Subject: Two-head glass lathe for our first studios

Hello,

We are a young company supplying small studios that make glass teapots and cups. They still form their tube by hand. We need a floor-standing glass lathe that holds a tube at both ends, turns it in a gas flame, presses a waist into it and draws it apart. The first machines must reach users quickly, so nothing should wait for special tooling. After that we expect 20 a year.

The tube is 15 to 90 mm in diameter, 250 to 700 mm long and up to 2 kg. The operator steadies it until both ends are held, and it parts near its middle. The grip must not scratch it. Both ends must turn in step, from 20 to 80 rpm, or the soft glass twists. Each end must travel on its own at 40 mm/s or more and pull with 50 N. Even the longest tube must draw out by 150 mm. The forming tool presses with 20 N and must be settable along 300 mm of the tube.

Studios have 230 V single phase, and we allow 500 W. Propane comes at 1 bar and oxygen at 4 bar, both in 10 mm hose. Gas safety devices must meet EN ISO 5175-1. An emergency stop must shut off gas and motion, and releasing it must start neither. Someone always stands at the machine, so the glass axis should be 0.8 to 1 m above the floor. Without its supply hoses the lathe must fit a 2 m long bay, and it may weigh 180 kg.

Our maker is a jobbing steel and machining shop. Its milling table takes 500 mm, and one fitter does all the assembly.

Regards

---

**What the glass asks of the machine**

While the tube is whole, two heads share 20 N. Once it parts, each head holds about 10 N, with its centre about 175 mm from the gripped end. Two pads, 34 mm between centres, then take 10 × (175 − 17) / 34 = 46 N at the outer one. Just before that, the tool presses on soft glass that passes no bending across, so each half may carry 10 N more at its free end, 350 mm out. That adds 10 × (350 − 17) / 34 = 98 N and makes 144 N.

If the forming tool drags on a 90 mm tube with a friction of 0.3, the spindle needs 20 N × 0.3 × 45 mm = 0.27 N m. Half a tube sitting 5 mm off centre adds 10 N × 5 mm = 0.05 N m. Soft glass passes no torque across, so each head must supply this 0.32 N m itself.

**A bed without machined ways**

A bed with milled slideways would be about 1.5 m long, three times the milling table. A cast one also needs a pattern, and a 10 mm iron top of 1,500 × 430 mm weighs 46 kg before ribs and legs. I choose a welded S235 tube frame with two bought 20 mm rods, 250 mm apart, in bolted supports. The 9.2 m of 50 × 30 × 3 tube weighs about 31 kg. The saw, drill and welder make it without tooling.

A head with chuck and glass is estimated at 17 kg, or 83 N a rod. Held only at their ends, the rods would sag 4.7 mm under the heads with both run in. A third pair of supports on a centre beam leaves a longest span of 810 mm and about 0.6 mm, taken as simply supported. That beam stands 70 mm left of the middle, which leaves the middle to the flame.

**Two heads, fed from the ends**

Each head is two 6 mm laser-cut plates, 74 mm apart, held by five M8 tie rods. Between them, two turned aluminium sleeves hold four ball bushes. Each head travels 355 mm, which sets the fingertips from 66 to 776 mm apart. A 700 mm tube gripped over 68 mm at each end starts at 564 mm and can draw 212 mm.

Each head has its own 16 × 5 ball screw, driven from the bed's end. At home the spindle motors pass 50 mm above the feed drive, so the travel adds nothing to the length.

At 50 mm/s the screw turns at 600 rpm. The 8.5 N m stepper is far larger than a 50 N pull needs. I accept its weight so that one motor and one driver type serve both feeds and the forming tool. The driver is set to 2.4 A peak. Taking the motor's 6 A as rms, that gives 2.4 N m, and a stalled head pushes with 2π × 2.4 × 0.9 / 0.005 = 2.7 kN.

An M12 stop rod with polyurethane buffers takes that push. It lies 31 mm beside the screw and 24 mm below it. With bushes 68 mm apart on two rods, the two twists load each bush with 615 and 476 N, together 780 N before the head's own weight, against a rating of 882 N. The weight adds 42 N a bush and makes it 804 N, and the overhang of chuck and glass has still to be added. A stop much further out would overload them. Screw and stop rod are both anchored to the same side beam, so the push closes there.

The same push could crush a hand that steadies the tube. During loading the heads must creep, and only while a three-position pedal is held.

A 6005 bearing in the feed plate takes the thrust. The screw is pinned in its coupling, while the motor shaft floats in it and passes only torque.

**Keeping both ends in step**

A shaft with sliding gears could link the heads, but it would be over 1 m long, with a keyway along each head's travel, and the milling table takes 500 mm. Instead, synchronous gear motors run from one inverter, from 16 rpm at 10 Hz to 96 rpm at 60 Hz. One motor gives 0.35 N m, which leaves only a tenth over the 0.32 N m needed, so two drive each spindle through 1:1 gears of module 1.5 and give 0.7 N m. Their torques add only when they are in phase. The fitter therefore meshes the second motor at the tooth where both draw the same current.

The C45 spindle runs in two 6805 bearings 80 mm apart. Flanged housings carry them, so the plates need only plain bores.

**Holding glass without marking it**

Bare chuck jaws would scratch the tube. Three stainless fingers with glass-fibre sleeves screw into each bought chuck. With 24 mm of jaw stroke, the outer holes take 58 to 106 mm tube and the inner ones 10 to 58 mm. The 144 N acts 59 mm from the jaw and gives 8.5 N m. The finger's 6 mm thread relief alone would see 400 MPa, so the finger must be screwed up tight enough for its 10 mm shoulder to carry the bending. The grip's own force comes on top, and this is to be tested. The load comes and goes at each turn, so fatigue at the relief must be worked out too. As 400 MPa is twice the yield of 304 stainless, the fingers are made of 17-4 PH, hardened to a yield of at least 1,000 MPa.

**A forming wheel that swings in from behind**

A cross slide over the bed would stand in the flame. An arm on a shaft 265 mm behind the glass parks clear of it. Pressing takes at most 20 N × 244 mm = 4.9 N m, and the arm's return spring pulls back with about 1 N m, most of which the arm's own weight cancels. A stepper alone could hold that, but one 1.8 degree step would move the wheel 7.7 mm. A 10:1 planetary gearbox makes it 0.8 mm.

A tension spring and the glass both push the arm back, which keeps the gear teeth on one flank. The 16 mm shaft winds up under load: 4.9 N m over 295 mm moves the wheel 0.7 mm, which the setting must allow for.

The wheel is graphite and runs dry on a steel axle. The unit slides 361 mm by hand on a bought track. A stalled motor gives 2.4 × 10 × 0.95 = 23 N m. The arm's clamps are estimated to slip at 27 N m, which is still to be tested.

**Gas and stopping**

Torch and burner mix at the tip, so the gases stay apart until there. Every path to a flame passes a normally closed valve. Arrestors sit on both supplies and on each gas line to torch and burner. The emergency stop drops the motor contactor and the valve supply together. The reset works only while all gas and spindle channels are off.

**Cables and hoses**

Cables leave the cabinet's right wall, and most run along the front lower rail. Each head is fed by a free loop of cable, which saves a cable chain but must be kept clear of hot glass. It carries 230 V, so the fitter slips a silicone-coated glass-fibre sleeve over it before wiring the head. The sleeve isn't in the model yet. Hoses are 10 mm bore, in fixed runs.

**Making and assembling twenty a year**

Sheet and most steel plates are laser cut, round parts turned and most aluminium blocks milled. Nothing that is milled is longer than 500 mm. Rods, screws, chucks, motors and valves are bought. The screws are ordered with their ends machined, and the chucks with their jaws cut back and tapped.

The frame is welded and painted, then takes its rivet nuts and the cabinet. Heads are built on the bench and slung over their stop rods. The guide rods slide through them, and the supports are pinched last. Feeds, tool unit, gas and cables follow. A feed motor comes off with four screws.

**Check against the brief**

- Tube diameter: met, 10 to 106 mm. At 90 mm the torch tip is only 7 mm from the glass, so the torch must be slid back in its clamp.
- Tube length and draw: met, with 212 mm at the longest tube, where 150 is asked. The shortest needs 250 − 136 = 114 mm between fingertips, and they close to 66.
- Glass of 2 kg: to be tested. With the longest tube a finger's thread relief alone would see 400 of its 1,000 MPa, before the grip's own force and fatigue, but the grip on hot glass is unproven.
- Unmarked glass: to be tested.
- Rotation: met, 16 to 96 rpm. There is no encoder, so an overloaded motor can fall out of step unseen. Each spindle still needs a pulse sensor that stops both if they differ.
- Feed: 50 mm/s, met, each head on its own. The drive pulls well over 50 N, but whether the fingers hold the glass against 50 N is to be tested.
- Steadying the tube by hand: not met. Until the pedal and its circuit are in, a head can crush the hand.
- Tool: 361 mm, met. The drive gives the 20 N, but the fingers' hold on the longest tube under it is to be tested. Nothing keeps it to 20 N: stalled, it presses with 23 / 0.244 = 94 N, so the arm needs a force limiter.
- Power: met. Rated outputs add up to 211 + 75 + 56 = 342 W, or 428 W drawn at 80%. A 350 W motor supply would make it 481 W, and 528 W with the 47 W that the two supplies then lose at 90% efficiency. Whether the 211 W supply starts both feeds together is to be tested.
- Gas supplies and EN ISO 5175-1: met by the bought arrestors. Leak test on each machine.
- Emergency stop: provided for in the circuit, to be tested on each machine.
- Glass axis: met, 885 mm, within 800 to 1,000.
- Length: met, 1,776 of 2,000 mm.
- Mass: met, 150 of 180 kg, estimated with cables and hoses.
- Quick first units: no special tooling. Delivery times are not checked.
- Twenty a year by one fitter: not shown. It leaves 52 / 20 = 2.6 weeks for each lathe, less holidays, and the hours have yet to be counted.

Other weak spots remain. Rod sag shifts the spindles' alignment by some tenths of a millimetre along the travel, and a trial draw must show whether the glass bears it. Rods and screws are bare to glass dust and need covers. Some hoses bend tighter than their makers advise. They could crack and leak, so they need longer loops or elbows. The arm spring has almost no fatigue margin over a full stop-to-stop swing, so the arm is homed at switch-on and after an emergency stop, but not in each cycle. Its life over the working swing is still to be calculated. Flames are lit by hand and nothing senses them, so the lathe must never run unattended. Each also needs a UV detector that shuts its valves if it blows out.

**Open points**

These needs are missed and hold up the release. The model that follows has none of these changes yet.

- Pedal: a safety circuit that lets the heads creep only while it is held, and stops both when it is let go or pressed right down.
- Hose bends: a longer path or an elbow for each hose that bends too tightly.
- Flame detectors: a place for each from which it sees only its own flame, and a circuit that shuts that flame's valves but still lets it be lit.

The spindles' pulse sensors, the arm's force limiter and the covers for rods and screws are also still to be designed.

design.py (build123d, millimetres) builds the pieces and their assembly, and ends with product, the parts list, where each made piece names the folder of its shop programs. Its other words: bodies: what moves as one, the first standing still; joins: how the copies of a body hold; joints: a tree, each at 0 in the pose drawn; stops: copies that meet at the end of a range; couples: gears, screws, belts and cables; springs: their two ends; cables: drawn only; order: each copy with the way it comes from, and how far; show: about six seconds of the product at work; beside: lies by the product; yearly: how many are made in a year; spec: the ratings, loads, sizes and flows of such a product; drives: what moves each axis; tools: tool points with their payload. Part 1 of 5:

FILE: design.py
"""Two-head glass forming lathe: two sliding, driven chucks, a gas-oxygen torch and a swinging graphite wheel."""

import functools
import math
from collections import defaultdict, namedtuple

from build123d import *


# ---------------------------------------------------------------- Frame
TOP = 700  # top of the bed above the floor
BED_END, FRONT, REAR = 750, -230, 200
BEAM_W, BEAM_H = 30, 50
TUBE_WALL, TUBE_R = 3, 4  # wall of all frame tubes
LEG, LEG_FOOT = 50, 40
FOOT_PLATE, FOOT_T, FOOT_H, FOOT_NUT = 48, 10, 24, 5  # tapped plate, levelling foot and lock nut under each leg
RAIL_Z = 175  # lower rails, lying flat
CROSS_RAIL_X = (-725, -215, 215, 725)
CENTRE_X = -70  # centre beam, beside the torch
SPARE_BOLTS_Y, SPARE_BOLT_Z = (55, 68), 688  # two screws in the top and the side of the centre beam, for a second burner
VENT = 4  # vent of each closed tube
TOOL_BED_X, TOOL_BED_L, TOOL_BED_W, TOOL_BED_H, TOOL_BED_TOP = -235, 484, 120, 60, 712
TOOL_POST_X = (-450, -15)
FLAT_T, UPRIGHT_W, UPRIGHT_TOP = 5, 50, 694
UPRIGHT_X = {"left": 269, "right": 519}
STRIP_L, STRIP_H = 350, 30
TAB_L, TAB_W = 80, 25  # hangs under the centre beam and carries the burner's gas valve
FRAME_EARTH_X = -290  # weld stud behind the front rail
BEAM_Z, BED_Y, BED_DEPTH = TOP - BEAM_H / 2, (FRONT + REAR) / 2, REAR - FRONT
RAIL_BOTTOM = RAIL_Z - BEAM_W / 2

# ---------------------------------------------------------------- Guides and feed
ROD_D, ROD_Y = 20, 125
Support = namedtuple("Support", "bore centre width thick high tower foot pitch bolt pinch")
SK20 = Support(20, 31, 60, 20, 51, 30, 10, 42, 6, 5)  # standard shaft support SK20
SK16 = Support(16, 27, 48, 16, 44, 25, 8, 38, 5, 4)  # standard shaft support SK16
ROD_Z, SUPPORT_X = TOP + SK20.centre, BED_END - SK20.thick / 2
BUSH_D, BUSH_L, BUSH_OUT, BUSH_GROOVE, BUSH_GROOVE_W = 32, 42, 12, 6.55, 1.6  # linear ball bush LM20UU
TRAVEL = (-115, 240)  # of each head, inward
STOP_Y, STOP_Z, STOP_ROD, STOP_ROD_L, STOP_HOLE = 31, 716, 12, 550, 15  # stop rod, close behind the screw so that a stall hardly twists the head
STOP_L, STOP_W, STOP_T, STOP_INSET = 28, 25, 20, 5  # its block on the side beam
BUFFER_D, BUFFER_T, STOP_WASHER_T, STOP_NUT_H = 24, 8, 2.5, 14.4
SCREW_Z, SCREW_D, LEAD, SCREW_L = 740, 16, 5, 560
SCREW_END_D, SCREW_END_L, SCREW_GAP = 12, 24, 0.5  # machined end, and the gap at its shoulder
CROSS_PIN_D, CROSS_PIN_Z = 5, 42  # spring pin ISO 8752 through coupling and screw, for torque, push and pull
NUT_D, NUT_L, NUT_FLANGE, NUT_FLANGE_T, NUT_FLATS, NUT_CIRCLE = 28, 50, 48, 10, 40, 38  # ball nut SFU1605
NUT_ANGLES = (45, 135, 225, 315)
NEMA, NEMA_L, NEMA_PITCH, NEMA_PILOT, NEMA_PILOT_H = 86, 118, 69.6, 73, 2  # NEMA 34 flange
NEMA_FRONT, NEMA_REAR, NEMA_SHAFT, NEMA_SHAFT_L = 9, 20, 14, 37
NEMA_KEY_SEAT, NEMA_KEY_AT, NEMA_KEY_TOP = 4, 27, 9.4  # parallel key DIN 6885 in the motor's shaft
MOTOR_BORE, MOTOR_KEYWAY = 14.25, 5.03  # the keyed shaft floats in the coupling and gives it torque only
FEED_PLATE_W, FEED_PLATE_T, FEED_PLATE_UP, FEED_PLATE_DOWN, FEED_PLATE_CORNER = 96, 20, 46, 90, 4
FEED_PLATE_BOLTS = [(x, y) for x in (-30, 30) for y in (-54, -78)]  # into the side beam
THRUST_Z, THRUST_LIP, PILOT_DEPTH = -14, 42, 2.5  # thrust bearing inside the motor plate
SHIM_T, THRUST_SHIM, JOURNAL_SHIM = 0.3, (37, 47), (25, 35)  # shim rings DIN 988, picked to leave no float under the circlips
FEED_COUPLING_D, FEED_COUPLING_FROM, FEED_COUPLING_TO = 40, 2, 54
FEED_COUPLING_SCREWS = (35, 49)
SENSOR_Y, SENSOR_Z, SENSOR_GAP, SENSOR_L = 148, 690, 1.5, 60  # home and limit switches; the head plates pass over them
BRACKET_T, BRACKET_R = 2, 2
SWITCH_BRACKET = (36, 30, 44)  # shelf, drop, width
SWITCH_BOLTS = [(20, -14), (20, 14)]

# ---------------------------------------------------------------- Heads: x across, y up from the spindle, z inward from the inner plate
SPINDLE_Z, HEAD_X = 885, 471
PLATE_T, PLATE_GAP, PLATE_HALF, PLATE_SHOULDER, PLATE_BOTTOM, PLATE_CROWN = 6, 74, 160, -75, -183, 48
OUTER_PLATE = -PLATE_T - PLATE_GAP  # inner face of the outer plate
HEAD_BACK = OUTER_PLATE - PLATE_T
ROD_DOWN, SCREW_DOWN = ROD_Z - SPINDLE_Z, SCREW_Z - SPINDLE_Z
STOP_DOWN = STOP_Z - SPINDLE_Z
SENSORS_X = (HEAD_X - TRAVEL[0] - HEAD_BACK - PLATE_T / 2, HEAD_X - TRAVEL[1] + PLATE_T / 2)  # under the outer plate at home, under the inner plate at the limit
TIES, TIE_L, TIE_OUT = [(-50, -13), (50, -13), (-120, -110), (120, -110), (0, -88)], 120, 18
SLEEVE_D, SLEEVE_LAND = 58, 28
CLIP_BOLT, P_CLIP_REACH, P_CLIP_HIGH, P_CLIP_LEG = (45, -165), 12, 5.8, 1.8  # P-clip for the motor cable, behind the outer plate
Bearing = namedtuple("Bearing", "bore outside width inner_ring")
SPINDLE_BEARING = Bearing(25, 37, 7, 28.8)  # 6805
THRUST_BEARING = Bearing(25, 47, 12, 32)  # 6005
TOOL_BEARING = Bearing(16, 35, 11, 22)  # sealed
Clip = namedtuple("Clip", "seat groove slot thick")
HOUSING_CLIP, THRUST_CLIP, JOURNAL_CLIP = Clip(37, 39, 1.6, 1.44), Clip(47, 49.5, 1.85, 1.75), Clip(25, 23.9, 1.3, 1.2)  # DIN 472, DIN 471
HOUSING_CLIP_WALL = 3.25  # a spiral ring in the DIN 472 groove: it has no lugs to rub on the inner ring or the collar
HOUSING_D, HOUSING_T, HOUSING_SPIGOT, HOUSING_IN, HOUSING_LIP, HOUSING_CIRCLE = 60, 5, 44, 8, 33, 52
HOUSING_ANGLES = (30, 150, 270)
BEARING_AT = -4  # in its housing
COLLAR_D, COLLAR_L, COLLAR_NOSE_D, COLLAR_NOSE = 40, 16, 28.5, 5
SPINDLE_END_D, SPINDLE_END_L, SPINDLE_BORE, SPINDLE_FLAT = 20, 27, 12, 9
SPINDLE_TAIL = OUTER_PLATE + BEARING_AT - COLLAR_NOSE - COLLAR_L
SPINDLE_NOSE = BEARING_AT + SPINDLE_BEARING.width + COLLAR_NOSE + COLLAR_L
FLANGE_HUB_D, FLANGE_HUB_L, FLANGE_T = 42, 18, 7
CHUCK_D, CHUCK_L, CHUCK_BORE, CHUCK_RECESS, CHUCK_REGISTER, CHUCK_CIRCLE = 100, 55, 22, 72, 3, 84  # chuck K11-100
CHUCK_AT = SPINDLE_NOSE + FLANGE_HUB_L + FLANGE_T
JAW_ANGLES, KEY_ANGLES = (60, 180, 300), (0, 120, 240)
JAW_W, JAW_FLOOR, JAW_TOP, JAW_IN, JAW_OUT, JAW_TOOTH, JAW_STROKE = 15, 42, 73, 19, 56, 30, (-11, 13)  # the soft jaws end 3 behind the pads
KEY_Z, KEY_R, KEY_BAR, KEY_D, KEY_SQUARE, KEY_IN = 20, 88, 70, 10, 7, 14
PINION_D, PINION_L, PINION_SUNK = 16, 15, 3
SPINDLE_TURN, KEY_TURNS = {"left": 180, "right": -10}, {"left": (35, 0, -8), "right": (105, 5, 0)}
FINGER_R, FINGER_INNER_R = 48, 24  # the jaws' tapped holes: the outer for tube of 58 to 106, the inner for 10 to 58
FINGER_D, FINGER_THREAD, FINGER_NECK, PAD_D, PAD_L = 10, 11, 8, 16, 34
FINGER_FLATS, FINGER_FLATS_L = 8, 7  # for a spanner, under the outer pad
MODULE, TEETH, BACKLASH, GEAR_W, GEAR_HUB_L, GEAR_HUB_ROOT = 1.5, 36, 0.1, 15, 12, 0.8
SPINDLE_GEAR_HUB, MOTOR_GEAR_HUB = 34, 20
GEAR_AT = SPINDLE_TAIL - GEAR_HUB_L - GEAR_W
MOTOR_DROP = 20  # degrees below the spindle
MOTOR_SIDE, MOTOR_DOWN = MODULE * TEETH * math.cos(math.radians(MOTOR_DROP)), -MODULE * TEETH * math.sin(math.radians(MOTOR_DROP))
CAN_D, CAN_L, CAN_FLANGE, CAN_PITCH, CAN_BOSS, CAN_SHAFT, CAN_SHAFT_L, CAN_FLAT = 60, 60, 2, 48, 18, 8, 28, 3  # gear motor 60KTYZ
SHELF_L, SHELF_W, SHELF_T, SHELF_DOWN = 60, 160, 8, -58
SHELF_BOLTS, MOTOR_PLATE_BOLTS, SHELF_EARTH = (-40, 0, 40), (-18, 18), 30
SHELF_DOWELS, MOTOR_PLATE_DOWELS, GEAR_DOWEL_D, GEAR_DOWEL_L, GEAR_DOWEL_IN = (-65, 65), (-9, 9), 4, 12, 7  # they set the gears' centre distance
MOTOR_PLATE_W, MOTOR_PLATE_T, MOTOR_PLATE_UP, MOTOR_PLATE_DOWN = 66, 5, 33, 57
PLUG_AT = (-690, -72, 738)  # hangs on the left head's motor cable
MOTOR_AT = HEAD_BACK - SHELF_L - MOTOR_PLATE_T

# ---------------------------------------------------------------- Tool unit: x rearward, y up from the tool shaft, z along it from the gearbox
TOOL_X, TOOL_Y, TOOL_Z = -330, 265, 850
SWING, ARM_LEAN = (-36, 60), 30  # forward from the parked lean, until the wheel's rim is 8 past the spindle axis
TRACK_L, TRACK_W, TRACK_T, TRACK_RIDGE, TRACK_H, TRACK_ROD, TRACK_ROD_AT = 480, 100, 8, 48, 20, 10, 15
TRACK_HOLES, TRACK_PITCH, TRACK_ROWS, TRACK_STOP = 8, 58, 38, 230
BLOCK_L, BLOCK_W = 90, 124  # guide block under the base
BASE_L, BASE_W, BASE_T, BASE_DOWN = 155, 156, 10, -100
BASE_BOLT_MIDDLE, BASE_BOLT_PITCH, BASE_BOLT_ROWS = 80, 36, (-54, -23, 23, 54)
STAND_W, STAND_UP, STAND_CORNER, GEARBOX_STAND_T, BEARING_STAND_T = 90, 44, 3, 20, 15
STAND_BOLT, STAND_DOWEL, DOWEL_D, DOWEL_L = 18, 34, 5, 16  # from below
BEARING_STAND_AT, STAND_LIP, STAND_OPENING = BASE_L - BEARING_STAND_T, 30, 40
GEARBOX_L, GEARBOX_D, GEARBOX_FRONT, GEARBOX_BACK, GEARBOX_SHAFT_L, RATIO = 88, 82, 11, 22, 40, 10
TOOL_SHAFT_D, TOOL_SHAFT_FROM, TOOL_SHAFT_L = 16, 41, 380
TOOL_COUPLING_D, TOOL_COUPLING_FROM, TOOL_COUPLING_L, TOOL_COUPLING_SCREWS = 35, 18, 46, (6, 16, 30, 40)
KEY_W, KEY_L, KEY_SEAT, KEY_TOP, KEY_AT = 5, 16, 5, 10.3, (30, 53)  # parallel keys DIN 6885
KEY_ANGLE = ARM_LEAN + 30
LUG_ANGLE, LUG_AT, LUG_D, LUG_L = -30, 28, 8, 20  # a screw in the keyed coupling meets two buffered pins at the ends of the swing
SWING_PIN_D, SWING_PIN_L, SWING_PIN_IN, SWING_BUFFER_D = 8, 28, 12, 14
TOOL_COLLAR_D, TOOL_COLLAR_L, TOOL_COLLAR_NOSE_D, TOOL_COLLAR_NOSE = 28, 12, 21, 10
SPRING_AT = BASE_L + TOOL_COLLAR_NOSE + TOOL_COLLAR_L / 2
SPRING_POST_ANGLE, SPRING_POST_R, SPRING_ANCHOR = -10, 33, (38, -84)
SPRING_POST_D, SPRING_POST_L, SPRING_POST_THREAD, SPRING_POST_NUT = 6, 24, 18, 3  # from its tip to its eye; a thin nut locks it with the eye along the shaft
SPRING_EYE_D, SPRING_EYE_T = 3, 3  # the hook turns in it as the arm swings
SPRING_D, SPRING_WIRE, SPRING_COILS, SPRING_FREE = 15, 1.5, 28.25, 65
SPRING_TENSION = 6  # N, wound in; the spring outweighs the arm over the whole swing
FLAG_ANGLE, TOOL_SENSOR_R, TOOL_SENSOR_L, TOOL_SENSOR_GAP = 0, 27, 26, 1  # home switch behind the shaft; it senses a screw head on the inner collar
ARM_AT, ARM_SUPPORT_PITCH, BRIDGE_L, BRIDGE_W, BRIDGE_T = 348, 42, 60, 50, 8
ARM_D, ARM_BACK, ARM_OUT, ARM_REACH = 16, 30, 170, 236
ARM_OFFSET = 2 * SK16.centre + BRIDGE_T
EYE_D, EYE_T, EYE_L = 20, 12, 90  # eye bolt DIN 444 M10
WHEEL_D, WHEEL_T, WHEEL_PLAY, AXLE_D, AXLE_HEX, AXLE_HEAD, AXLE_THREAD = 95, 16, 0.3, 12, 18, 7, 38

# ---------------------------------------------------------------- Burners and gas
TORCH_X, TORCH_TIP, TORCH_RISE = -6, (-52, 890), 15
TORCH_NOZZLE, TORCH_NUT, TORCH_STEM, TORCH_L, TORCH_D, TORCH_STEM_D = 40, 76, 135, 200, 18, 12
TORCH_BRANCH_AT, TORCH_BRANCH_OUT, TORCH_BRANCH_END = 150, 46, 174
POST_D, POST_L, POST_OFFSET, POST_COLLAR_D, POST_COLLAR_L = 12, 134, 16, 36, 16
POST_SPIGOT = (8, 6)  # locates the post in its collar for welding
CROSS_CLAMP_L, CROSS_CLAMP_W = 36, 25
BURNER_X, BURNER_Y, BURNER_Z, BURNER_BODY, BURNER_INLETS = -36, -80, 690, 45, (-14, 14)
BURNER_TIP = 42
BURNER_AIM = math.degrees(math.atan2(-BURNER_Y, SPINDLE_Z - BURNER_Z - BURNER_TIP))  # its jets lean toward the tube
BURNER_BRACKET = (32, 30, 56)  # shelf, drop, width
BURNER_BOLTS = [(20, -21), (20, 21)]
NEEDLE_X, NEEDLE_PITCH, NEEDLES, NEEDLE_Z = -225, 62.5, 6, 633
NEEDLE_NECK, NEEDLE_OUT, NEEDLE_DROP = 20, 17, 14
ELBOW_OFF, ELBOW_OUT, UNION_NUT, UNION_L, CHECK_D, CHECK_L = 28, 19, 9, 6, 20, 50  # swivel elbow behind each needle valve, with a union tail or a flashback arrestor
NEEDLE_INLETS = (("Propane check arrestor", 180), ("Oxygen check arrestor", -30), ("Propane check arrestor", -35), ("Union tail", -30), ("Union tail", -45), ("Oxygen check arrestor", -70))
CORE_D, CORE_BORE, JACKET_BORE, CORE_SHORT = 4, 2.6, 8.4, 12  # in torch and burner one gas runs in a tube inside the other, as far as the tip
STRIP_X = NEEDLE_X + NEEDLE_PITCH * (NEEDLES - 1) / 2
STATION_Y, STATION_Z = -265, {"left": (485, 335), "right": (550, 400, 250)}
REGULATOR, REGULATOR_BOLT, REGULATOR_BOLT_UP, SOLENOID_AT, SOLENOID_L = 40, 19, 38, -46, 40
SOLENOID_HALF, SOLENOID_BOLT, BURNER_VALVE_Y, BURNER_VALVE_Z = 11, 7, -118, 585
PORT_D, PORT_PITCH, PORT_L, FITTING_HEX = 13.2, 1.337, 9, 6  # G1/4, made up with an oxygen-safe thread sealant
HOSE_D, HOSE_BORE, BARB_L, GAS_WAY, HOSE_STRAIGHT, TEE_ARM, CLIP_W = 17, 10, 22, 6, 24, 11, 9
WYE_ARM, WYE_ANGLE = 16, 60
HOSE_SQUEEZE = 0.5  # under each clip, 14% of the wall
ARRESTOR_D, ARRESTOR_L = 22, 80  # flashback arrestors on the supply hoses
ARRESTORS_AT = {"propane": (1064, -420, 12), "oxygen": (1094, -470, 12)}
CABLE_TIES_X, BEAM_TIE_Y, CROSS_TIE_Y, LEG_TIE_Z = (-560, -400, -165, -55, 180, 385), -168, 110, 384

# ---------------------------------------------------------------- Control cabinet
CABINET_X, CABINET_W, CABINET_H, CABINET_D, CABINET_TOP = -547, 400, 450, 180, 698
SHEET, SHEET_R, CABINET_LIP, LID_D, LID_LIP = 1.5, 1.5, 25, 201, 12
CABINET_Z, CABINET_FACE = CABINET_TOP - CABINET_H / 2, FRONT - CABINET_D
CABINET_BOLTS, CABINET_BOLT_Z = (-150, 0, 150), 668  # into the front beam
SILL_L, SILL_H, GASKET_W, GASKET_T = CABINET_W - 2 * CABINET_LIP, 20, 8, 3  # the door presses 1 into a foam gasket on lips and sills
DOOR_W, DOOR_H, DOOR_D, DOOR_GAP, DOOR_Z = 374, 432, 16, 2, 467
DOOR_FACE = CABINET_FACE - DOOR_GAP - DOOR_D
HINGE_D, HINGE_L, HINGE_PIN, HINGE_TIP, HINGE_Z, DOOR_SWING = 10, 60, 5, 6, (327, 607), 174
LOCK_AT, LOCK_D = (152, 8), 19
PANEL_HOLE = 22.3
DOOR_EARTH, FLOOR_EARTH = (-150, -60), (100, -150)  # weld studs inside the door and on the cabinet's floor
MAINS_PLUG_AT = (-420, 330, 18)  # lies on the floor behind the bed
LIGHTER_AT = (0, -92)
CONTROLLER_AT, CONTROLLER_FACE, CONTROLLER_CUT = (-98, -79), (172, 96), (162, 84)
LID_COLUMNS, LID_ROWS = (27, 87, 147), (-45, -120)
DOOR_SWITCHES, DOOR_SWITCH_UP = (-115, -55, 5, 65), 162
MOTOR_CABLE, MAINS_CABLE, SIGNAL_CABLE, WIRE = 9, 7, 4, 2.5
ENTRY_AT, ENTRY_HOLE, ENTRY_RINGS = (-60, -178), 63, (9, 22)  # cable entry plate in the right wall, a sealed hole for each cable
GLANDS_AT, GLAND_HOLE = [(-120, -200), (-120, -160), (-155, -180)], 16.2  # for the 230 V cables: mains cord, left head and right head
PANEL_W, PANEL_H, PANEL_T, PANEL_Z, PANEL_OFF = 340, 380, 2, 467, 10  # mounting panel and all on it
PANEL_BOLTS = [(x, y) for x in (-158, 158) for y in (-178, 178)]
Unit = namedtuple("Unit", "wide high deep")
DRIVER, DRIVERS_AT = Unit(48, 130, 97), [(-140, 92, 0), (-82, 92, 0), (-24, 92, 0)]  # x, y and turn
MOTOR_SUPPLY, MOTOR_SUPPLY_AT = Unit(30, 215, 115), (-45, -52, 90)  # both supplies stand on edge
CONTROL_SUPPLY, CONTROL_SUPPLY_AT = Unit(30, 99, 97), (45, 28, 0)
INVERTER, INVERTER_AT = Unit(68, 132, 102), (120, 4, 0)
UNIT_EAR = 6.5  # from a unit's end to its screw
DIN_L, DIN_AT, DIN_BOLTS = 260, (-10, -142), (-122, 122)  # 35 of wiring room above and below its devices
BOARD_L, BOARD_W, BOARD_T, BOARD_OFF, BOARD_AT = 160, 80, 2, 8, (85, 132)
BOARD_BOLTS = [*[(x, y) for x in (-75, 75) for y in (-35, 35)], (0, 12)]
# 24 V in; spindle run, four torch valves, burner oxygen and burner gas; the contactor's coil and its holding contact
SUPPLY_TERMINAL, *OUTPUT_TERMINALS, COIL_TERMINAL, HOLD_TERMINAL = [(14 * (k - 4.5), -34) for k in range(10)]
CONTROLLER_SOCKET, LID_SOCKETS = (-46, 33), [(-15 + 15 * k, 33) for k in range(6)]
DOOR_SOCKET, SWITCH_SOCKETS = (-60, 21), [(-14 + 15 * k, 21) for k in range(5)]  # left, right and arm at home, left and right at the inner limit

# ---------------------------------------------------------------- Fasteners
PITCH = {3: 0.5, 4: 0.7, 5: 0.8, 6: 1, 8: 1.25, 10: 1.5, 12: 1.75}
CLEAR = {3: 3.4, 4: 4.5, 5: 5.5, 6: 6.6, 8: 9, 10: 11, 12: 13}
CAP_HEAD = {3: (5.5, 2.5), 4: (7, 3), 5: (8.5, 4), 6: (10, 5), 8: (13, 6)}  # ISO 4762: head, key
HEX_NUT = {4: (7, 3.2), 6: (10, 5.2), 8: (13, 6.8), 10: (16, 8.4), 12: (18, 10.8)}  # ISO 4032: flats, height
STANDOFF_D, CLINCH_D = {3: 4.2, 4: 7.1}, 5.4
RivetNut = namedtuple("RivetNut", "hole head length thread neck")
RIVET_NUT = {5: RivetNut(7, 9, 9.8, 5.5, 5.6), 6: RivetNut(9, 11, 11.2, 6.5, 7.2)}  # countersunk, flush in the frame's tubes
SLIP, TIGHT, EDGE = 0.02, 0.02, 0.5  # play of a hub on its shaft; a seat under its bearing's size; lead-in chamfer
BREAK = 0.3  # chamfer on the sawn and laser-cut edges that a hand meets

X, Y, Z = Vector(1, 0, 0), Vector(0, 1, 0), Vector(0, 0, 1)
ON = (Align.CENTER, Align.CENTER, Align.MIN)
UNDER = (Align.CENTER, Align.CENTER, Align.MAX)


# ================================================================ Features
def polar(r, angle, z=0):
    return Vector(r * math.cos(math.radians(angle)), r * math.sin(math.radians(angle)), z)


def square(pitch):
    return [(x, y) for x in (-pitch / 2, pitch / 2) for y in (-pitch / 2, pitch / 2)]


def aim(at, z_dir, x_dir=None):
    """A place whose z points along z_dir."""
    return Plane(origin=at, z_dir=z_dir, x_dir=x_dir).location


def half_section(points):
    """The (radius, z) outline of a round piece, to revolve."""
    with BuildSketch(Plane.XZ) as sketch:
        Polygon(*points, align=None)
    return sketch.sketch


def stepped(steps, start=0, edge=EDGE):
    """(radius, z) along steps of (diameter, length), with both ends chamfered; a bore takes a negative edge."""
    points, z = [], start
    for d, length in steps:
        points += [(d / 2, z), (d / 2, z + length)]
        z += length
    (r0, z0), (r1, z1) = points[0], points[-1]
    return [(r0 - edge, z0), (r0, z0 + abs(edge)), *points[1:-1], (r1, z1 - abs(edge)), (r1 - edge, z1)]


def contour(outside, inside=None):
    """The half section between an outside and a bore, or the axis."""
    return half_section([*outside, *(inside or [(0, outside[0][1]), (0, outside[-1][1])])[::-1]])


Drilled = namedtuple("Drilled", "at along d depth kind", defaults=["drill"])  # kinds: drill, ream, tap, fine tap, blind tap, blind ream, rivet nut


def drill(holes):
    """Cuts holes. Under a blind thread the core hole runs on three pitches."""
    for hole in holes:
        with Locations(aim(hole.at, hole.along)):
            Cylinder(hole.d / 2, hole.depth, align=ON, mode=Mode.SUBTRACT)
            if hole.kind == "blind tap":
                Cylinder((hole.d - PITCH[hole.d]) / 2, hole.depth + 3 * PITCH[hole.d], align=ON, mode=Mode.SUBTRACT)
            if hole.kind == "rivet nut":
                nut = RIVET_NUT[hole.d]
                Cylinder(nut.hole / 2, hole.depth, align=ON, mode=Mode.SUBTRACT)
                Cone(nut.head / 2, nut.hole / 2, (nut.head - nut.hole) / 2, align=ON, mode=Mode.SUBTRACT)
            if hole.kind == "blind ream":
                Cylinder(hole.d / 2 - 0.12, hole.depth + 2, align=ON, mode=Mode.SUBTRACT)


def radial(d, outside, bore, z, angle=0):
    """A tapped hole from a hub's rim into its bore."""
    return Drilled(polar(outside / 2, angle, z), polar(-1, angle), d, (outside - bore) / 2 + min(d / 2, bore / 4), "tap")


def disc(d, z0, z1, mode=Mode.ADD, at=(0, 0)):
    with Locations((*at, z0)):
        Cylinder(d / 2, z1 - z0, align=ON, mode=mode)


def seat(d, mouth, floor, at=(0, 0)):
    """Cuts a bore with a lead-in at its mouth."""
    way = math.copysign(EDGE, floor - mouth)
    section = contour([(d / 2 + EDGE, mouth), (d / 2, mouth + way), (d / 2, floor)])
    revolve(section.moved(Pos(*at)), Axis((*at, 0), Z), mode=Mode.SUBTRACT)


def block(x0, x1, y0, y1, z0, z1, mode=Mode.ADD):
    with Locations(((x0 + x1) / 2, (y0 + y1) / 2, z0)):
        Box(x1 - x0, y1 - y0, z1 - z0, align=ON, mode=mode)


def pin(d, start, way, length, mode=Mode.ADD):
    with Locations(aim(start, way)):
        Cylinder(d / 2, length, align=ON, mode=mode)


def hexagon(flats, z=0):
    with BuildSketch(Plane.XY.offset(z)) as sketch:
        RegularPolygon(flats / 2, 6, major_radius=False)
    return sketch.sketch


def folded(inside, t, r, plane=Plane.XY):
    """The section of bent sheet, from its inside line, which turns left at each bend."""
    with BuildSketch(plane) as sketch:
        with BuildLine():
            FilletPolyline(*inside, radius=r)
            offset(amount=t, side=Side.RIGHT)
        make_face()
    return sketch.sketch


def thread(male, d, start, end, pitch=None):
    return {"male": male, "d": d, "pitch": pitch or PITCH[d], "from": list(start), "to": list(end)}


def tapped(holes):
    return [thread(False, h.d, h.at, Vector(h.at) + Vector(h.along) * h.depth) for h in holes]


# ================================================================ Frame: sawn tube and flat bar, welded and painted
Bar = namedtuple("Bar", "axis length w h wall holes open_ends", defaults=[False])  # w lies along the next axis, h along the one after; open ends have their edges broken


def on_top(x, y, d, high=BEAM_H):
    return Drilled((x, y, high / 2), -Z, d, TUBE_WALL, "rivet nut")


def vent(at, along):
    return Drilled(at, along, VENT, TUBE_WALL)


def support_holes(x):
    return [on_top(x, y + side * SK20.pitch / 2 - BED_Y, SK20.bolt) for y in (-ROD_Y, ROD_Y) for side in (-1, 1)]


def side_beam(out):
    return Bar("Y", BED_DEPTH, BEAM_H, BEAM_W, TUBE_WALL, [
        *support_holes(out * (BEAM_W - SK20.thick) / 2),
        *[Drilled((out * BEAM_W / 2, y - BED_Y, SCREW_Z + z - BEAM_Z), -out * X, 6, TUBE_WALL, "rivet nut") for y, z in FEED_PLATE_BOLTS]], open_ends=True)


def valve_upright(side):
    return Bar("Z", UPRIGHT_TOP - RAIL_Z, UPRIGHT_W, FLAT_T, 0, [
        Drilled((x, -FLAT_T / 2, z + REGULATOR_BOLT_UP - (UPRIGHT_TOP + RAIL_Z) / 2), Y, 5, FLAT_T, "tap") for z in STATION_Z[side] for x in (-REGULATOR_BOLT, REGULATOR_BOLT)],
        open_ends=True)


TRACK_BOLTS = [((k - (TRACK_HOLES - 1) / 2) * TRACK_PITCH, y) for k in range(TRACK_HOLES) for y in (-TRACK_ROWS, TRACK_ROWS)]
TRACK_SCREWS = [(x, y) for x, y in TRACK_BOLTS if abs(x) > TRACK_PITCH]  # the block stands over the four middle holes
UNDERSIDE = vent((0, 0, -BEAM_H / 2), Z)
FRONT_BEAM = Bar("X", 2 * (BED_END - BEAM_W), BEAM_W, BEAM_H, TUBE_WALL, [UNDERSIDE, *[Drilled((CABINET_X + x, -BEAM_W / 2, CABINET_BOLT_Z - BEAM_Z), Y, 6, TUBE_WALL, "rivet nut") for x in CABINET_BOLTS]])
REAR_BEAM = FRONT_BEAM._replace(holes=[UNDERSIDE, *[Drilled((end * x + along, -BEAM_W / 2, SENSOR_Z - down - BEAM_Z), Y, 5, TUBE_WALL, "rivet nut")
                                                    for end in (-1, 1) for x in SENSORS_X for down, along in SWITCH_BOLTS]])
LEFT_BEAM, RIGHT_BEAM = side_beam(-1), side_beam(1)
SPARE_BOLTS = [on_top(0, SPARE_BOLTS_Y[0] - BED_Y, 6), Drilled((BEAM_W / 2, SPARE_BOLTS_Y[1] - BED_Y, SPARE_BOLT_Z - BEAM_Z), -X, 6, TUBE_WALL, "rivet nut")]
CENTRE_BEAM = Bar("Y", BED_DEPTH - 2 * BEAM_W, BEAM_H, BEAM_W, TUBE_WALL, [
    UNDERSIDE, *support_holes(0), *SPARE_BOLTS, *[Drilled((BEAM_W / 2, BURNER_Y + y - BED_Y, BURNER_Z - down - BEAM_Z), -X, 5, TUBE_WALL, "rivet nut") for down, y in BURNER_BOLTS]])
LEG_TUBE = Bar("Z", TOP - BEAM_H - LEG_FOOT, LEG, LEG, TUBE_WALL, [], open_ends=True)
LONG_RAIL = Bar("X", 2 * (BED_END - LEG), BEAM_H, BEAM_W, TUBE_WALL, [vent((0, 0, -BEAM_W / 2), Z)])
CROSS_RAIL = Bar("Y", BED_DEPTH - 2 * LEG, BEAM_W, BEAM_H, TUBE_WALL, LONG_RAIL.holes)
TOOL_BED = Bar("X", TOOL_BED_L, TOOL_BED_W, TOOL_BED_H, TUBE_WALL, [on_top(x, y + TOOL_Y - REAR - TOOL_BED_W / 2, 5, TOOL_BED_H) for x, y in TRACK_SCREWS], open_ends=True)
TOOL_POST = Bar("Z", TOOL_BED_TOP - TOOL_BED_H - RAIL_BOTTOM, BEAM_W, BEAM_H, TUBE_WALL, [], open_ends=True)
STOP_BLOCK = Bar("Z", STOP_L, STOP_T, STOP_W, 0, [Drilled((STOP_T / 2, 0, STOP_Z - TOP - STOP_L / 2), -X, STOP_ROD, STOP_T, "tap")])
LEFT_UPRIGHT, RIGHT_UPRIGHT = valve_upright("left"), valve_upright("right")
STRIP_Z = TOP - BEAM_H - STRIP_H / 2
VALVE_STRIP = Bar("X", STRIP_L, FLAT_T, STRIP_H, 0, [Drilled((NEEDLE_X + k * NEEDLE_PITCH - STRIP_X, -FLAT_T / 2, NEEDLE_Z - STRIP_Z), Y, 13.5, FLAT_T) for k in range(NEEDLES)])
TAB_Y, TAB_Z = BURNER_VALVE_Y - SOLENOID_HALF - FLAT_T / 2, TOP - BEAM_H - TAB_L / 2
VALVE_TAB = Bar("Z", TAB_L, TAB_W, FLAT_T, 0, [Drilled((0, -FLAT_T / 2, BURNER_VALVE_Z + z - TAB_Z), Y, CLEAR[4], FLAT_T) for z in (-SOLENOID_BOLT, SOLENOID_BOLT)])


def sawn(bar):
    across = {"X": Plane.YZ, "Y": Plane.ZX, "Z": Plane.XY}[bar.axis]
    with BuildPart() as piece:
        with BuildSketch(across):
            if bar.wall:
                RectangleRounded(bar.w, bar.h, TUBE_R)
                RectangleRounded(bar.w - 2 * bar.wall, bar.h - 2 * bar.wall, TUBE_R - bar.wall, mode=Mode.SUBTRACT)
            else:
                Rectangle(bar.w, bar.h)
        extrude(amount=bar.length / 2, both=True)
        if bar.open_ends:
            chamfer(piece.faces().filter_by(across).edges(), BREAK)
        drill(bar.holes)
    return piece.part


def make_front_beam():
    return sawn(FRONT_BEAM)


def make_rear_beam():
    return sawn(REAR_BEAM)


def make_left_beam():
    return sawn(LEFT_BEAM)


def make_right_beam():
    return sawn(RIGHT_BEAM)


def make_centre_beam():
    return sawn(CENTRE_BEAM)


def make_leg():
    return sawn(LEG_TUBE)


def make_long_rail():
    return sawn(LONG_RAIL)


def make_cross_rail():
    return sawn(CROSS_RAIL)


def make_tool_bed():
    return sawn(TOOL_BED)


def make_tool_post():
    return sawn(TOOL_POST)


def make_stop_block():
    return sawn(STOP_BLOCK)


def make_left_upright():
    return sawn(LEFT_UPRIGHT)


def make_right_upright():
    return sawn(RIGHT_UPRIGHT)


def make_valve_strip():
    return sawn(VALVE_STRIP)


def make_valve_tab():
    return sawn(VALVE_TAB)


FOOT_HOLES = [Drilled((0, 0, FOOT_T), -Z, 10, FOOT_T, "tap")]


def make_foot_plate():
    with BuildPart() as plate:
        with BuildSketch():
            RectangleRounded(FOOT_PLATE, FOOT_PLATE, TUBE_R)
        extrude(amount=FOOT_T)
        drill(FOOT_HOLES)
    return plate.part


# ================================================================ Heads
HEAD_PLATE_BORES = [((0, 0), HOUSING_SPIGOT), ((-ROD_Y, ROD_DOWN), BUSH_D), ((ROD_Y, ROD_DOWN), BUSH_D), ((0, SCREW_DOWN), NUT_D)]
HEAD_PLATE_HOLES = [
    *[Drilled(polar(HOUSING_CIRCLE / 2, a, PLATE_T), -Z, 4, PLATE_T, "tap") for a in HOUSING_ANGLES],
    *[Drilled(polar(NUT_CIRCLE / 2, a, PLATE_T) + Y * SCREW_DOWN, -Z, 5, PLATE_T, "tap") for a in NUT_ANGLES],
    Drilled((-CLIP_BOLT[0], CLIP_BOLT[1], PLATE_T), -Z, 5, PLATE_T, "tap"),
    *[Drilled((x, SHELF_DOWN, PLATE_T), -Z, CLEAR[4], PLATE_T) for x in SHELF_BOLTS]]
HEAD_PLATE_OPENINGS = [*[(x, y, CLEAR[8]) for x, y in TIES], (STOP_Y, STOP_DOWN, STOP_HOLE)]
HEAD_PLATE_DOWELS = [Drilled((x, SHELF_DOWN, PLATE_T), -Z, GEAR_DOWEL_D + SLIP, PLATE_T, "ream") for x in SHELF_DOWELS]


def head_plate_outline():
    tangent = math.degrees(math.atan2(PLATE_SHOULDER, PLATE_HALF) + math.acos(PLATE_CROWN / math.hypot(PLATE_HALF, PLATE_SHOULDER)))
    right, left = polar(PLATE_CROWN, tangent), polar(PLATE_CROWN, 180 - tangent)
    with BuildSketch() as outline:
        with BuildLine():
            FilletPolyline(left, (-PLATE_HALF, PLATE_SHOULDER), (-PLATE_HALF, PLATE_BOTTOM), (PLATE_HALF, PLATE_BOTTOM), (PLATE_HALF, PLATE_SHOULDER), right, radius=PLATE_T)
            ThreePointArc(right, (0, PLATE_CROWN), left)
        make_face()
    return outline.sketch


def make_head_plate():
    """The right head has it the other way round, so its bores are chamfered on both faces."""
    with BuildPart() as plate:
        extrude(head_plate_outline(), amount=PLATE_T, dir=Z)
        chamfer(plate.faces().filter_by(Plane.XY).edges(), BREAK)
        for at, d in HEAD_PLATE_BORES:
            seat(d, PLATE_T, 0, at)
            seat(d, 0, PLATE_T, at)
        drill([Drilled((x, y, 0), Z, d, PLATE_T) for x, y, d in HEAD_PLATE_OPENINGS] + HEAD_PLATE_HOLES + HEAD_PLATE_DOWELS)
    return plate.part


SLEEVE_SEAT = BUSH_L - BUSH_OUT - PLATE_T
SLEEVE_OUTSIDE = stepped([(SLEEVE_D, PLATE_GAP)])
SLEEVE_INSIDE = stepped([(BUSH_D + SLIP, SLEEVE_SEAT), (SLEEVE_LAND, PLATE_GAP - 2 * SLEEVE_SEAT), (BUSH_D + SLIP, SLEEVE_SEAT)], edge=-EDGE)  # each bush is bonded against a shoulder


def make_guide_sleeve():
    with BuildPart() as sleeve:
        revolve(contour(SLEEVE_OUTSIDE, SLEEVE_INSIDE), Axis.Z)
    return sleeve.part


HOUSING_FLOOR = BEARING_AT + SPINDLE_BEARING.width
HOUSING_OUTSIDE = stepped([(HOUSING_SPIGOT - SLIP, HOUSING_IN), (HOUSING_D, HOUSING_T)], -HOUSING_IN)
HOUSING_INSIDE = stepped([(SPINDLE_BEARING.outside, HOUSING_IN + HOUSING_FLOOR), (HOUSING_LIP, HOUSING_T - HOUSING_FLOOR)], -HOUSING_IN, -EDGE)
HOUSING_HOLES = [Drilled(polar(HOUSING_CIRCLE / 2, a, HOUSING_T), -Z, CLEAR[4], HOUSING_T) for a in HOUSING_ANGLES]


def make_bearing_housing():
    with BuildPart() as housing:
        revolve(contour(HOUSING_OUTSIDE, HOUSING_INSIDE), Axis.Z)
        disc(HOUSING_CLIP.groove, BEARING_AT - HOUSING_CLIP.slot, BEARING_AT, Mode.SUBTRACT)
        drill(HOUSING_HOLES)
    return housing.part


SPINDLE_MIDDLE = SPINDLE_NOSE - SPINDLE_TAIL
SPINDLE_L = SPINDLE_MIDDLE + 2 * SPINDLE_END_L
SPINDLE_OUTSIDE = stepped([(SPINDLE_END_D - SLIP, SPINDLE_END_L), (SPINDLE_BEARING.bore, SPINDLE_MIDDLE), (SPINDLE_END_D - SLIP, SPINDLE_END_L)])
SPINDLE_OUTSIDE[3:5] = stepped([(SPINDLE_BEARING.bore, SPINDLE_MIDDLE)], SPINDLE_END_L)
SPINDLE_INSIDE = [(SPINDLE_BORE / 2, 0), (SPINDLE_BORE / 2, SPINDLE_L)]
SPINDLE_FLAT_L = 12
SPINDLE_FLATS = (SPINDLE_END_L - 8, SPINDLE_L - SPINDLE_END_L + 8)  # under the set screws of gear and chuck flange


def make_spindle():
    with BuildPart() as spindle:
        revolve(contour(SPINDLE_OUTSIDE, SPINDLE_INSIDE), Axis.Z)
        for z in SPINDLE_FLATS:
            block(SPINDLE_FLAT, SPINDLE_END_D, -SPINDLE_END_D, SPINDLE_END_D, z - SPINDLE_FLAT_L / 2, z + SPINDLE_FLAT_L / 2, Mode.SUBTRACT)
    return spindle.part


COLLAR_OUTSIDE = stepped([(COLLAR_NOSE_D, COLLAR_NOSE), (COLLAR_D, COLLAR_L)], edge=0.3)
COLLAR_INSIDE = stepped([(SPINDLE_BEARING.bore + SLIP, COLLAR_NOSE + COLLAR_L)], edge=-0.3)
COLLAR_HOLES = [radial(6, COLLAR_D, SPINDLE_BEARING.bore, COLLAR_NOSE + COLLAR_L / 2)]


def make_spindle_collar():
    with BuildPart() as collar:
        revolve(contour(COLLAR_OUTSIDE, COLLAR_INSIDE), Axis.Z)
        drill(COLLAR_HOLES)
    return collar.part


FLANGE_L = FLANGE_HUB_L + FLANGE_T + CHUCK_REGISTER
FLANGE_OUTSIDE = stepped([(FLANGE_HUB_D, FLANGE_HUB_L), (CHUCK_D, FLANGE_T), (CHUCK_RECESS - SLIP, CHUCK_REGISTER)])
FLANGE_OUTSIDE[3:5] = stepped([(CHUCK_D, FLANGE_T)], FLANGE_HUB_L)
FLANGE_INSIDE = stepped([(SPINDLE_END_D, FLANGE_L)], edge=-EDGE)
FLANGE_SET_SCREWS = [radial(6, FLANGE_HUB_D, SPINDLE_END_D, FLANGE_HUB_L / 2 - 1, a) for a in KEY_ANGLES[:2]]
FLANGE_HOLES = [Drilled(polar(CHUCK_CIRCLE / 2, a, FLANGE_HUB_L), Z, CLEAR[8], FLANGE_T) for a in JAW_ANGLES]


def make_chuck_flange():
    with BuildPart() as flange:
        revolve(contour(FLANGE_OUTSIDE, FLANGE_INSIDE), Axis.Z)
        drill(FLANGE_HOLES + FLANGE_SET_SCREWS)
    return flange.part


RELIEF = {8: (6, 3), 10: (7.7, 3)}  # thread relief: diameter, length
FINGER_L = FINGER_NECK + 2 * PAD_L
FINGER_OUTSIDE = stepped([(8, FINGER_THREAD - RELIEF[8][1]), RELIEF[8], (FINGER_D, FINGER_L)], -FINGER_THREAD, 0.8)


def make_jaw_finger():
    with BuildPart() as finger:
        revolve(contour(FINGER_OUTSIDE), Axis.Z)
        for side in (-1, 1):
            block(*sorted((side * FINGER_FLATS / 2, side * FINGER_D)), -FINGER_D, FINGER_D, FINGER_L - FINGER_FLATS_L, FINGER_L, Mode.SUBTRACT)
    return finger.part


GEAR_D = MODULE * (TEETH + 2)


def gear_outline():
    """Involute teeth of 20 degrees, one of them on +x."""
    pitch_r = MODULE * TEETH / 2
    base_r, root_r, tip_r = pitch_r * math.cos(math.radians(20)), pitch_r - 1.25 * MODULE, pitch_r + MODULE
    roll = lambda r: math.tan(math.acos(min(base_r / r, 1))) - math.acos(min(base_r / r, 1))
    half = lambda r: math.degrees((math.pi * MODULE / 2 - BACKLASH) / (2 * pitch_r) + roll(pitch_r) - roll(r))
    step = 360 / TEETH
    with BuildSketch() as outline:
        with BuildLine():
            for a in (k * step for k in range(TEETH)):
                for side in (-1, 1):
                    ThreePointArc(*[polar(r, a + side * half(r)) for r in (root_r, pitch_r, tip_r)])
                ThreePointArc(polar(tip_r, a - half(tip_r)), polar(tip_r, a), polar(tip_r, a + half(tip_r)))
                ThreePointArc(polar(root_r, a + half(root_r)), polar(root_r, a + step / 2), polar(root_r, a + step - half(root_r)))
        make_face()
    return outline.sketch


def gear(hub, bore, holes):
    with BuildPart() as wheel:
        extrude(gear_outline(), amount=GEAR_W, dir=Z)
        disc(hub, GEAR_W, GEAR_W + GEAR_HUB_L)
        chamfer(wheel.edges().sort_by(Axis.Z)[-1], EDGE)
        fillet(wheel.faces().filter_by(Plane.XY).sort_by(Axis.Z)[1].inner_wires()[0].edges(), GEAR_HUB_ROOT)
        revolve(contour(stepped([(bore, GEAR_W + GEAR_HUB_L)], edge=-EDGE)), Axis.Z, mode=Mode.SUBTRACT)
        drill(holes)
    return wheel.part


SPINDLE_GEAR_HOLES = [radial(5, SPINDLE_GEAR_HUB, SPINDLE_END_D, GEAR_W + GEAR_HUB_L / 2)]
MOTOR_GEAR_HOLES = [radial(4, MOTOR_GEAR_HUB, CAN_SHAFT, GEAR_W + GEAR_HUB_L / 2)]


def make_spindle_gear():
    return gear(SPINDLE_GEAR_HUB, SPINDLE_END_D, SPINDLE_GEAR_HOLES)


def make_motor_gear():
    return gear(MOTOR_GEAR_HUB, CAN_SHAFT + SLIP, MOTOR_GEAR_HOLES)


SHELF_HOLES = [
    Drilled((0, -SHELF_T / 2, SHELF_EARTH), Y, 4, SHELF_T, "tap"),
    *[Drilled((x, 0, SHELF_L), -Z, 4, 9, "blind tap") for x in SHELF_BOLTS],
    *[Drilled((side * MOTOR_SIDE + x, 0, 0), Z, 4, 9, "blind tap") for side in (-1, 1) for x in MOTOR_PLATE_BOLTS],
    *[Drilled((x, 0, SHELF_L), -Z, GEAR_DOWEL_D, GEAR_DOWEL_IN + 1, "blind ream") for x in SHELF_DOWELS],
    *[Drilled((side * MOTOR_SIDE + x, 0, 0), Z, GEAR_DOWEL_D, GEAR_DOWEL_IN + 1, "blind ream") for side in (-1, 1) for x in MOTOR_PLATE_DOWELS]]


def make_motor_shelf():
    with BuildPart() as shelf:
        Box(SHELF_W, SHELF_T, SHELF_L, align=ON)
        drill(SHELF_HOLES)
    return shelf.part


MOTOR_PLATE_HOLES = [
    *[Drilled((x, y, MOTOR_PLATE_T), -Z, 4, MOTOR_PLATE_T, "tap") for x, y in square(CAN_PITCH)],
    *[Drilled((x, SHELF_DOWN - MOTOR_DOWN, MOTOR_PLATE_T), -Z, CLEAR[4], MOTOR_PLATE_T) for x in MOTOR_PLATE_BOLTS]]
MOTOR_PLATE_REAMED = [Drilled((x, SHELF_DOWN - MOTOR_DOWN, MOTOR_PLATE_T), -Z, GEAR_DOWEL_D + SLIP, MOTOR_PLATE_T, "ream") for x in MOTOR_PLATE_DOWELS]
CAN_OPENING = CAN_BOSS + SLIP


def motor_plate_outline():
    with BuildSketch() as outline:
        with Locations((0, (MOTOR_PLATE_UP - MOTOR_PLATE_DOWN) / 2)):
            RectangleRounded(MOTOR_PLATE_W, MOTOR_PLATE_UP + MOTOR_PLATE_DOWN, 2)
    return outline.sketch


def make_motor_plate():
    with BuildPart() as plate:
        extrude(motor_plate_outline(), amount=MOTOR_PLATE_T)
        Hole(CAN_OPENING / 2)
        drill(MOTOR_PLATE_HOLES + MOTOR_PLATE_REAMED)
    return plate.part


# ================================================================ Feed: z inward from the end of the bed
def chamfered_outline(wide, up, down, corner):
    return [(-wide / 2, -down), (wide / 2, -down), (wide / 2, up - corner), (wide / 2 - corner, up), (corner - wide / 2, up), (-wide / 2, up - corner)]


FEED_PLATE_OUTLINE = chamfered_outline(FEED_PLATE_W, FEED_PLATE_UP, FEED_PLATE_DOWN, FEED_PLATE_CORNER)
FEED_PLATE_HOLES = [
    *[Drilled((x, y, -FEED_PLATE_T), Z, 6, 13, "blind tap") for x, y in square(NEMA_PITCH)],
    *[Drilled((x, y, -FEED_PLATE_T), Z, CLEAR[6], FEED_PLATE_T) for x, y in FEED_PLATE_BOLTS]]
PILOT_SEAT = NEMA_PILOT + 0.05
THRUST_GROOVE_Z, JOURNAL_GROOVE_Z = (THRUST_Z - SHIM_T - clip.thick for clip in (THRUST_CLIP, JOURNAL_CLIP))  # the flanks that the circlips bear on


def make_feed_plate():
    with BuildPart() as plate:
        with BuildSketch():
            Polygon(*FEED_PLATE_OUTLINE, align=None)
        extrude(amount=-FEED_PLATE_T)
        Hole(THRUST_LIP / 2)
        seat(PILOT_SEAT, -FEED_PLATE_T, PILOT_DEPTH - FEED_PLATE_T)
        seat(THRUST_BEARING.outside, PILOT_DEPTH - FEED_PLATE_T, THRUST_Z + THRUST_BEARING.width)
        disc(THRUST_CLIP.groove, THRUST_GROOVE_Z, THRUST_GROOVE_Z + THRUST_CLIP.slot, Mode.SUBTRACT)
        drill(FEED_PLATE_HOLES)
    return plate.part


JOURNAL_FROM, JOURNAL_TO = PILOT_DEPTH - FEED_PLATE_T, THRUST_Z + THRUST_BEARING.width
COUPLING_STEP = NEMA_SHAFT_L - FEED_PLATE_T + 2
COUPLING_GROOVE = ((FEED_COUPLING_FROM + FEED_COUPLING_TO) / 2 - 1, 2, FEED_COUPLING_D - 3)  # from, width, diameter
JOURNAL_D = THRUST_BEARING.bore + 0.015  # m5, as the inner ring turns
FEED_COUPLING_OUTSIDE = stepped([(JOURNAL_D, JOURNAL_TO - JOURNAL_FROM), (THRUST_BEARING.inner_ring - 1, FEED_COUPLING_FROM - JOURNAL_TO), (FEED_COUPLING_D, FEED_COUPLING_TO - FEED_COUPLING_FROM)], JOURNAL_FROM)
FEED_COUPLING_INSIDE = stepped([(MOTOR_BORE, COUPLING_STEP - JOURNAL_FROM), (SCREW_END_D + SLIP, FEED_COUPLING_TO - COUPLING_STEP)], JOURNAL_FROM, -EDGE)
FEED_COUPLING_GROOVES = [(JOURNAL_GROOVE_Z, JOURNAL_CLIP.slot, JOURNAL_CLIP.groove), COUPLING_GROOVE]
FEED_COUPLING_HOLES = [radial(5, FEED_COUPLING_D, SCREW_END_D, z, 180) for z in FEED_COUPLING_SCREWS]
CROSS_PIN_HOLE = Drilled((0, FEED_COUPLING_D / 2, CROSS_PIN_Z), -Y, CROSS_PIN_D, FEED_COUPLING_D)
SCREW_AT = FEED_COUPLING_TO + SCREW_GAP

def make_feed_coupling():
    with BuildPart() as coupling:
        revolve(contour(FEED_COUPLING_OUTSIDE, FEED_COUPLING_INSIDE), Axis.Z)
        for z, width, d in FEED_COUPLING_GROOVES:
            revolve(half_section([(d / 2, z), (FEED_COUPLING_D, z), (FEED_COUPLING_D, z + width), (d / 2, z + width)]), Axis.Z, mode=Mode.SUBTRACT)
        block(0, NEMA_KEY_TOP, -MOTOR_KEYWAY / 2, MOTOR_KEYWAY / 2, JOURNAL_FROM, FEED_COUPLING_TO, Mode.SUBTRACT)
        drill([*FEED_COUPLING_HOLES, CROSS_PIN_HOLE])
    return coupling.part


def angle_bracket(size, foot_holes, leg_holes):
    """The foot lies on z = 0 toward +x and the leg stands on x = 0; holes are (from the corner, across, diameter)."""
    foot, leg, wide = size
    with BuildPart() as bracket:
        extrude(folded([(BRACKET_T, leg), (BRACKET_T, BRACKET_T), (foot, BRACKET_T)], BRACKET_T, BRACKET_R, Plane.XZ), amount=wide / 2, both=True)
        drill([Drilled((x, y, 0), Z, d, BRACKET_T) for x, y, d in foot_holes] + [Drilled((0, y, z), X, d, BRACKET_T) for z, y, d in leg_holes])
    return bracket.part


SWITCH_BRACKET_HOLES = ([(REAR - BEAM_W - SENSOR_Y, 0, 12.5)], [(down, y, CLEAR[5]) for down, y in SWITCH_BOLTS])
BURNER_BRACKET_HOLES = ([(BURNER_X - CENTRE_X - BEAM_W / 2, 0, 12.5)], [(down, y, CLEAR[5]) for down, y in BURNER_BOLTS])


def make_switch_bracket():
    return angle_bracket(SWITCH_BRACKET, *SWITCH_BRACKET_HOLES)


def make_burner_bracket():
    return angle_bracket(BURNER_BRACKET, *BURNER_BRACKET_HOLES)


# ================================================================ Tool unit
BASE_BOLTS = [(BASE_BOLT_MIDDLE + x, y) for x in (-BASE_BOLT_PITCH / 2, BASE_BOLT_PITCH / 2) for y in BASE_BOLT_ROWS]
STANDS_AT = (GEARBOX_STAND_T / 2, BEARING_STAND_AT + BEARING_STAND_T / 2)
BASE_STAND_BOLTS = [(x, y) for x in STANDS_AT for y in (-STAND_BOLT, STAND_BOLT)]
BASE_DOWELS = [(x, y) for x in STANDS_AT for y in (-STAND_DOWEL, STAND_DOWEL)]
SINK = {5: (10, 5.5), 6: (11, 6.5)}  # counterbore: diameter, depth


def make_tool_base():
    with BuildPart() as base:
        block(0, BASE_L, -BASE_W / 2, BASE_W / 2, -BASE_T, 0)
        with Locations(*BASE_BOLTS):
            CounterBoreHole(CLEAR[5] / 2, SINK[5][0] / 2, SINK[5][1])
        with Locations(*[aim((x, y, -BASE_T), -Z) for x, y in BASE_STAND_BOLTS]):
            CounterBoreHole(CLEAR[6] / 2, SINK[6][0] / 2, SINK[6][1])
        with Locations(*BASE_DOWELS):
            Hole(DOWEL_D / 2)
    return base.part


STAND_OUTLINE = chamfered_outline(STAND_W, STAND_UP, -BASE_DOWN, STAND_CORNER)


def stand_foot_holes(thick):
    return [Drilled((side * x, BASE_DOWN, thick / 2), Y, d, depth, kind) for side in (-1, 1)
            for x, d, depth, kind in ((STAND_BOLT, 6, 14, "blind tap"), (STAND_DOWEL, DOWEL_D + SLIP, DOWEL_L / 2 + 1, "blind ream"))]


GEARBOX_STAND_HOLES = [Drilled((x, y, 0), Z, 6, 12, "blind tap") for x, y in square(NEMA_PITCH)]
LUG_TOUCH = (TOOL_SHAFT_D / 2 + LUG_L + LUG_D / 2, (CAP_HEAD[LUG_D][0] + SWING_BUFFER_D) / 2)  # a pin's place when it touches the lug's head: along the lug and beside it
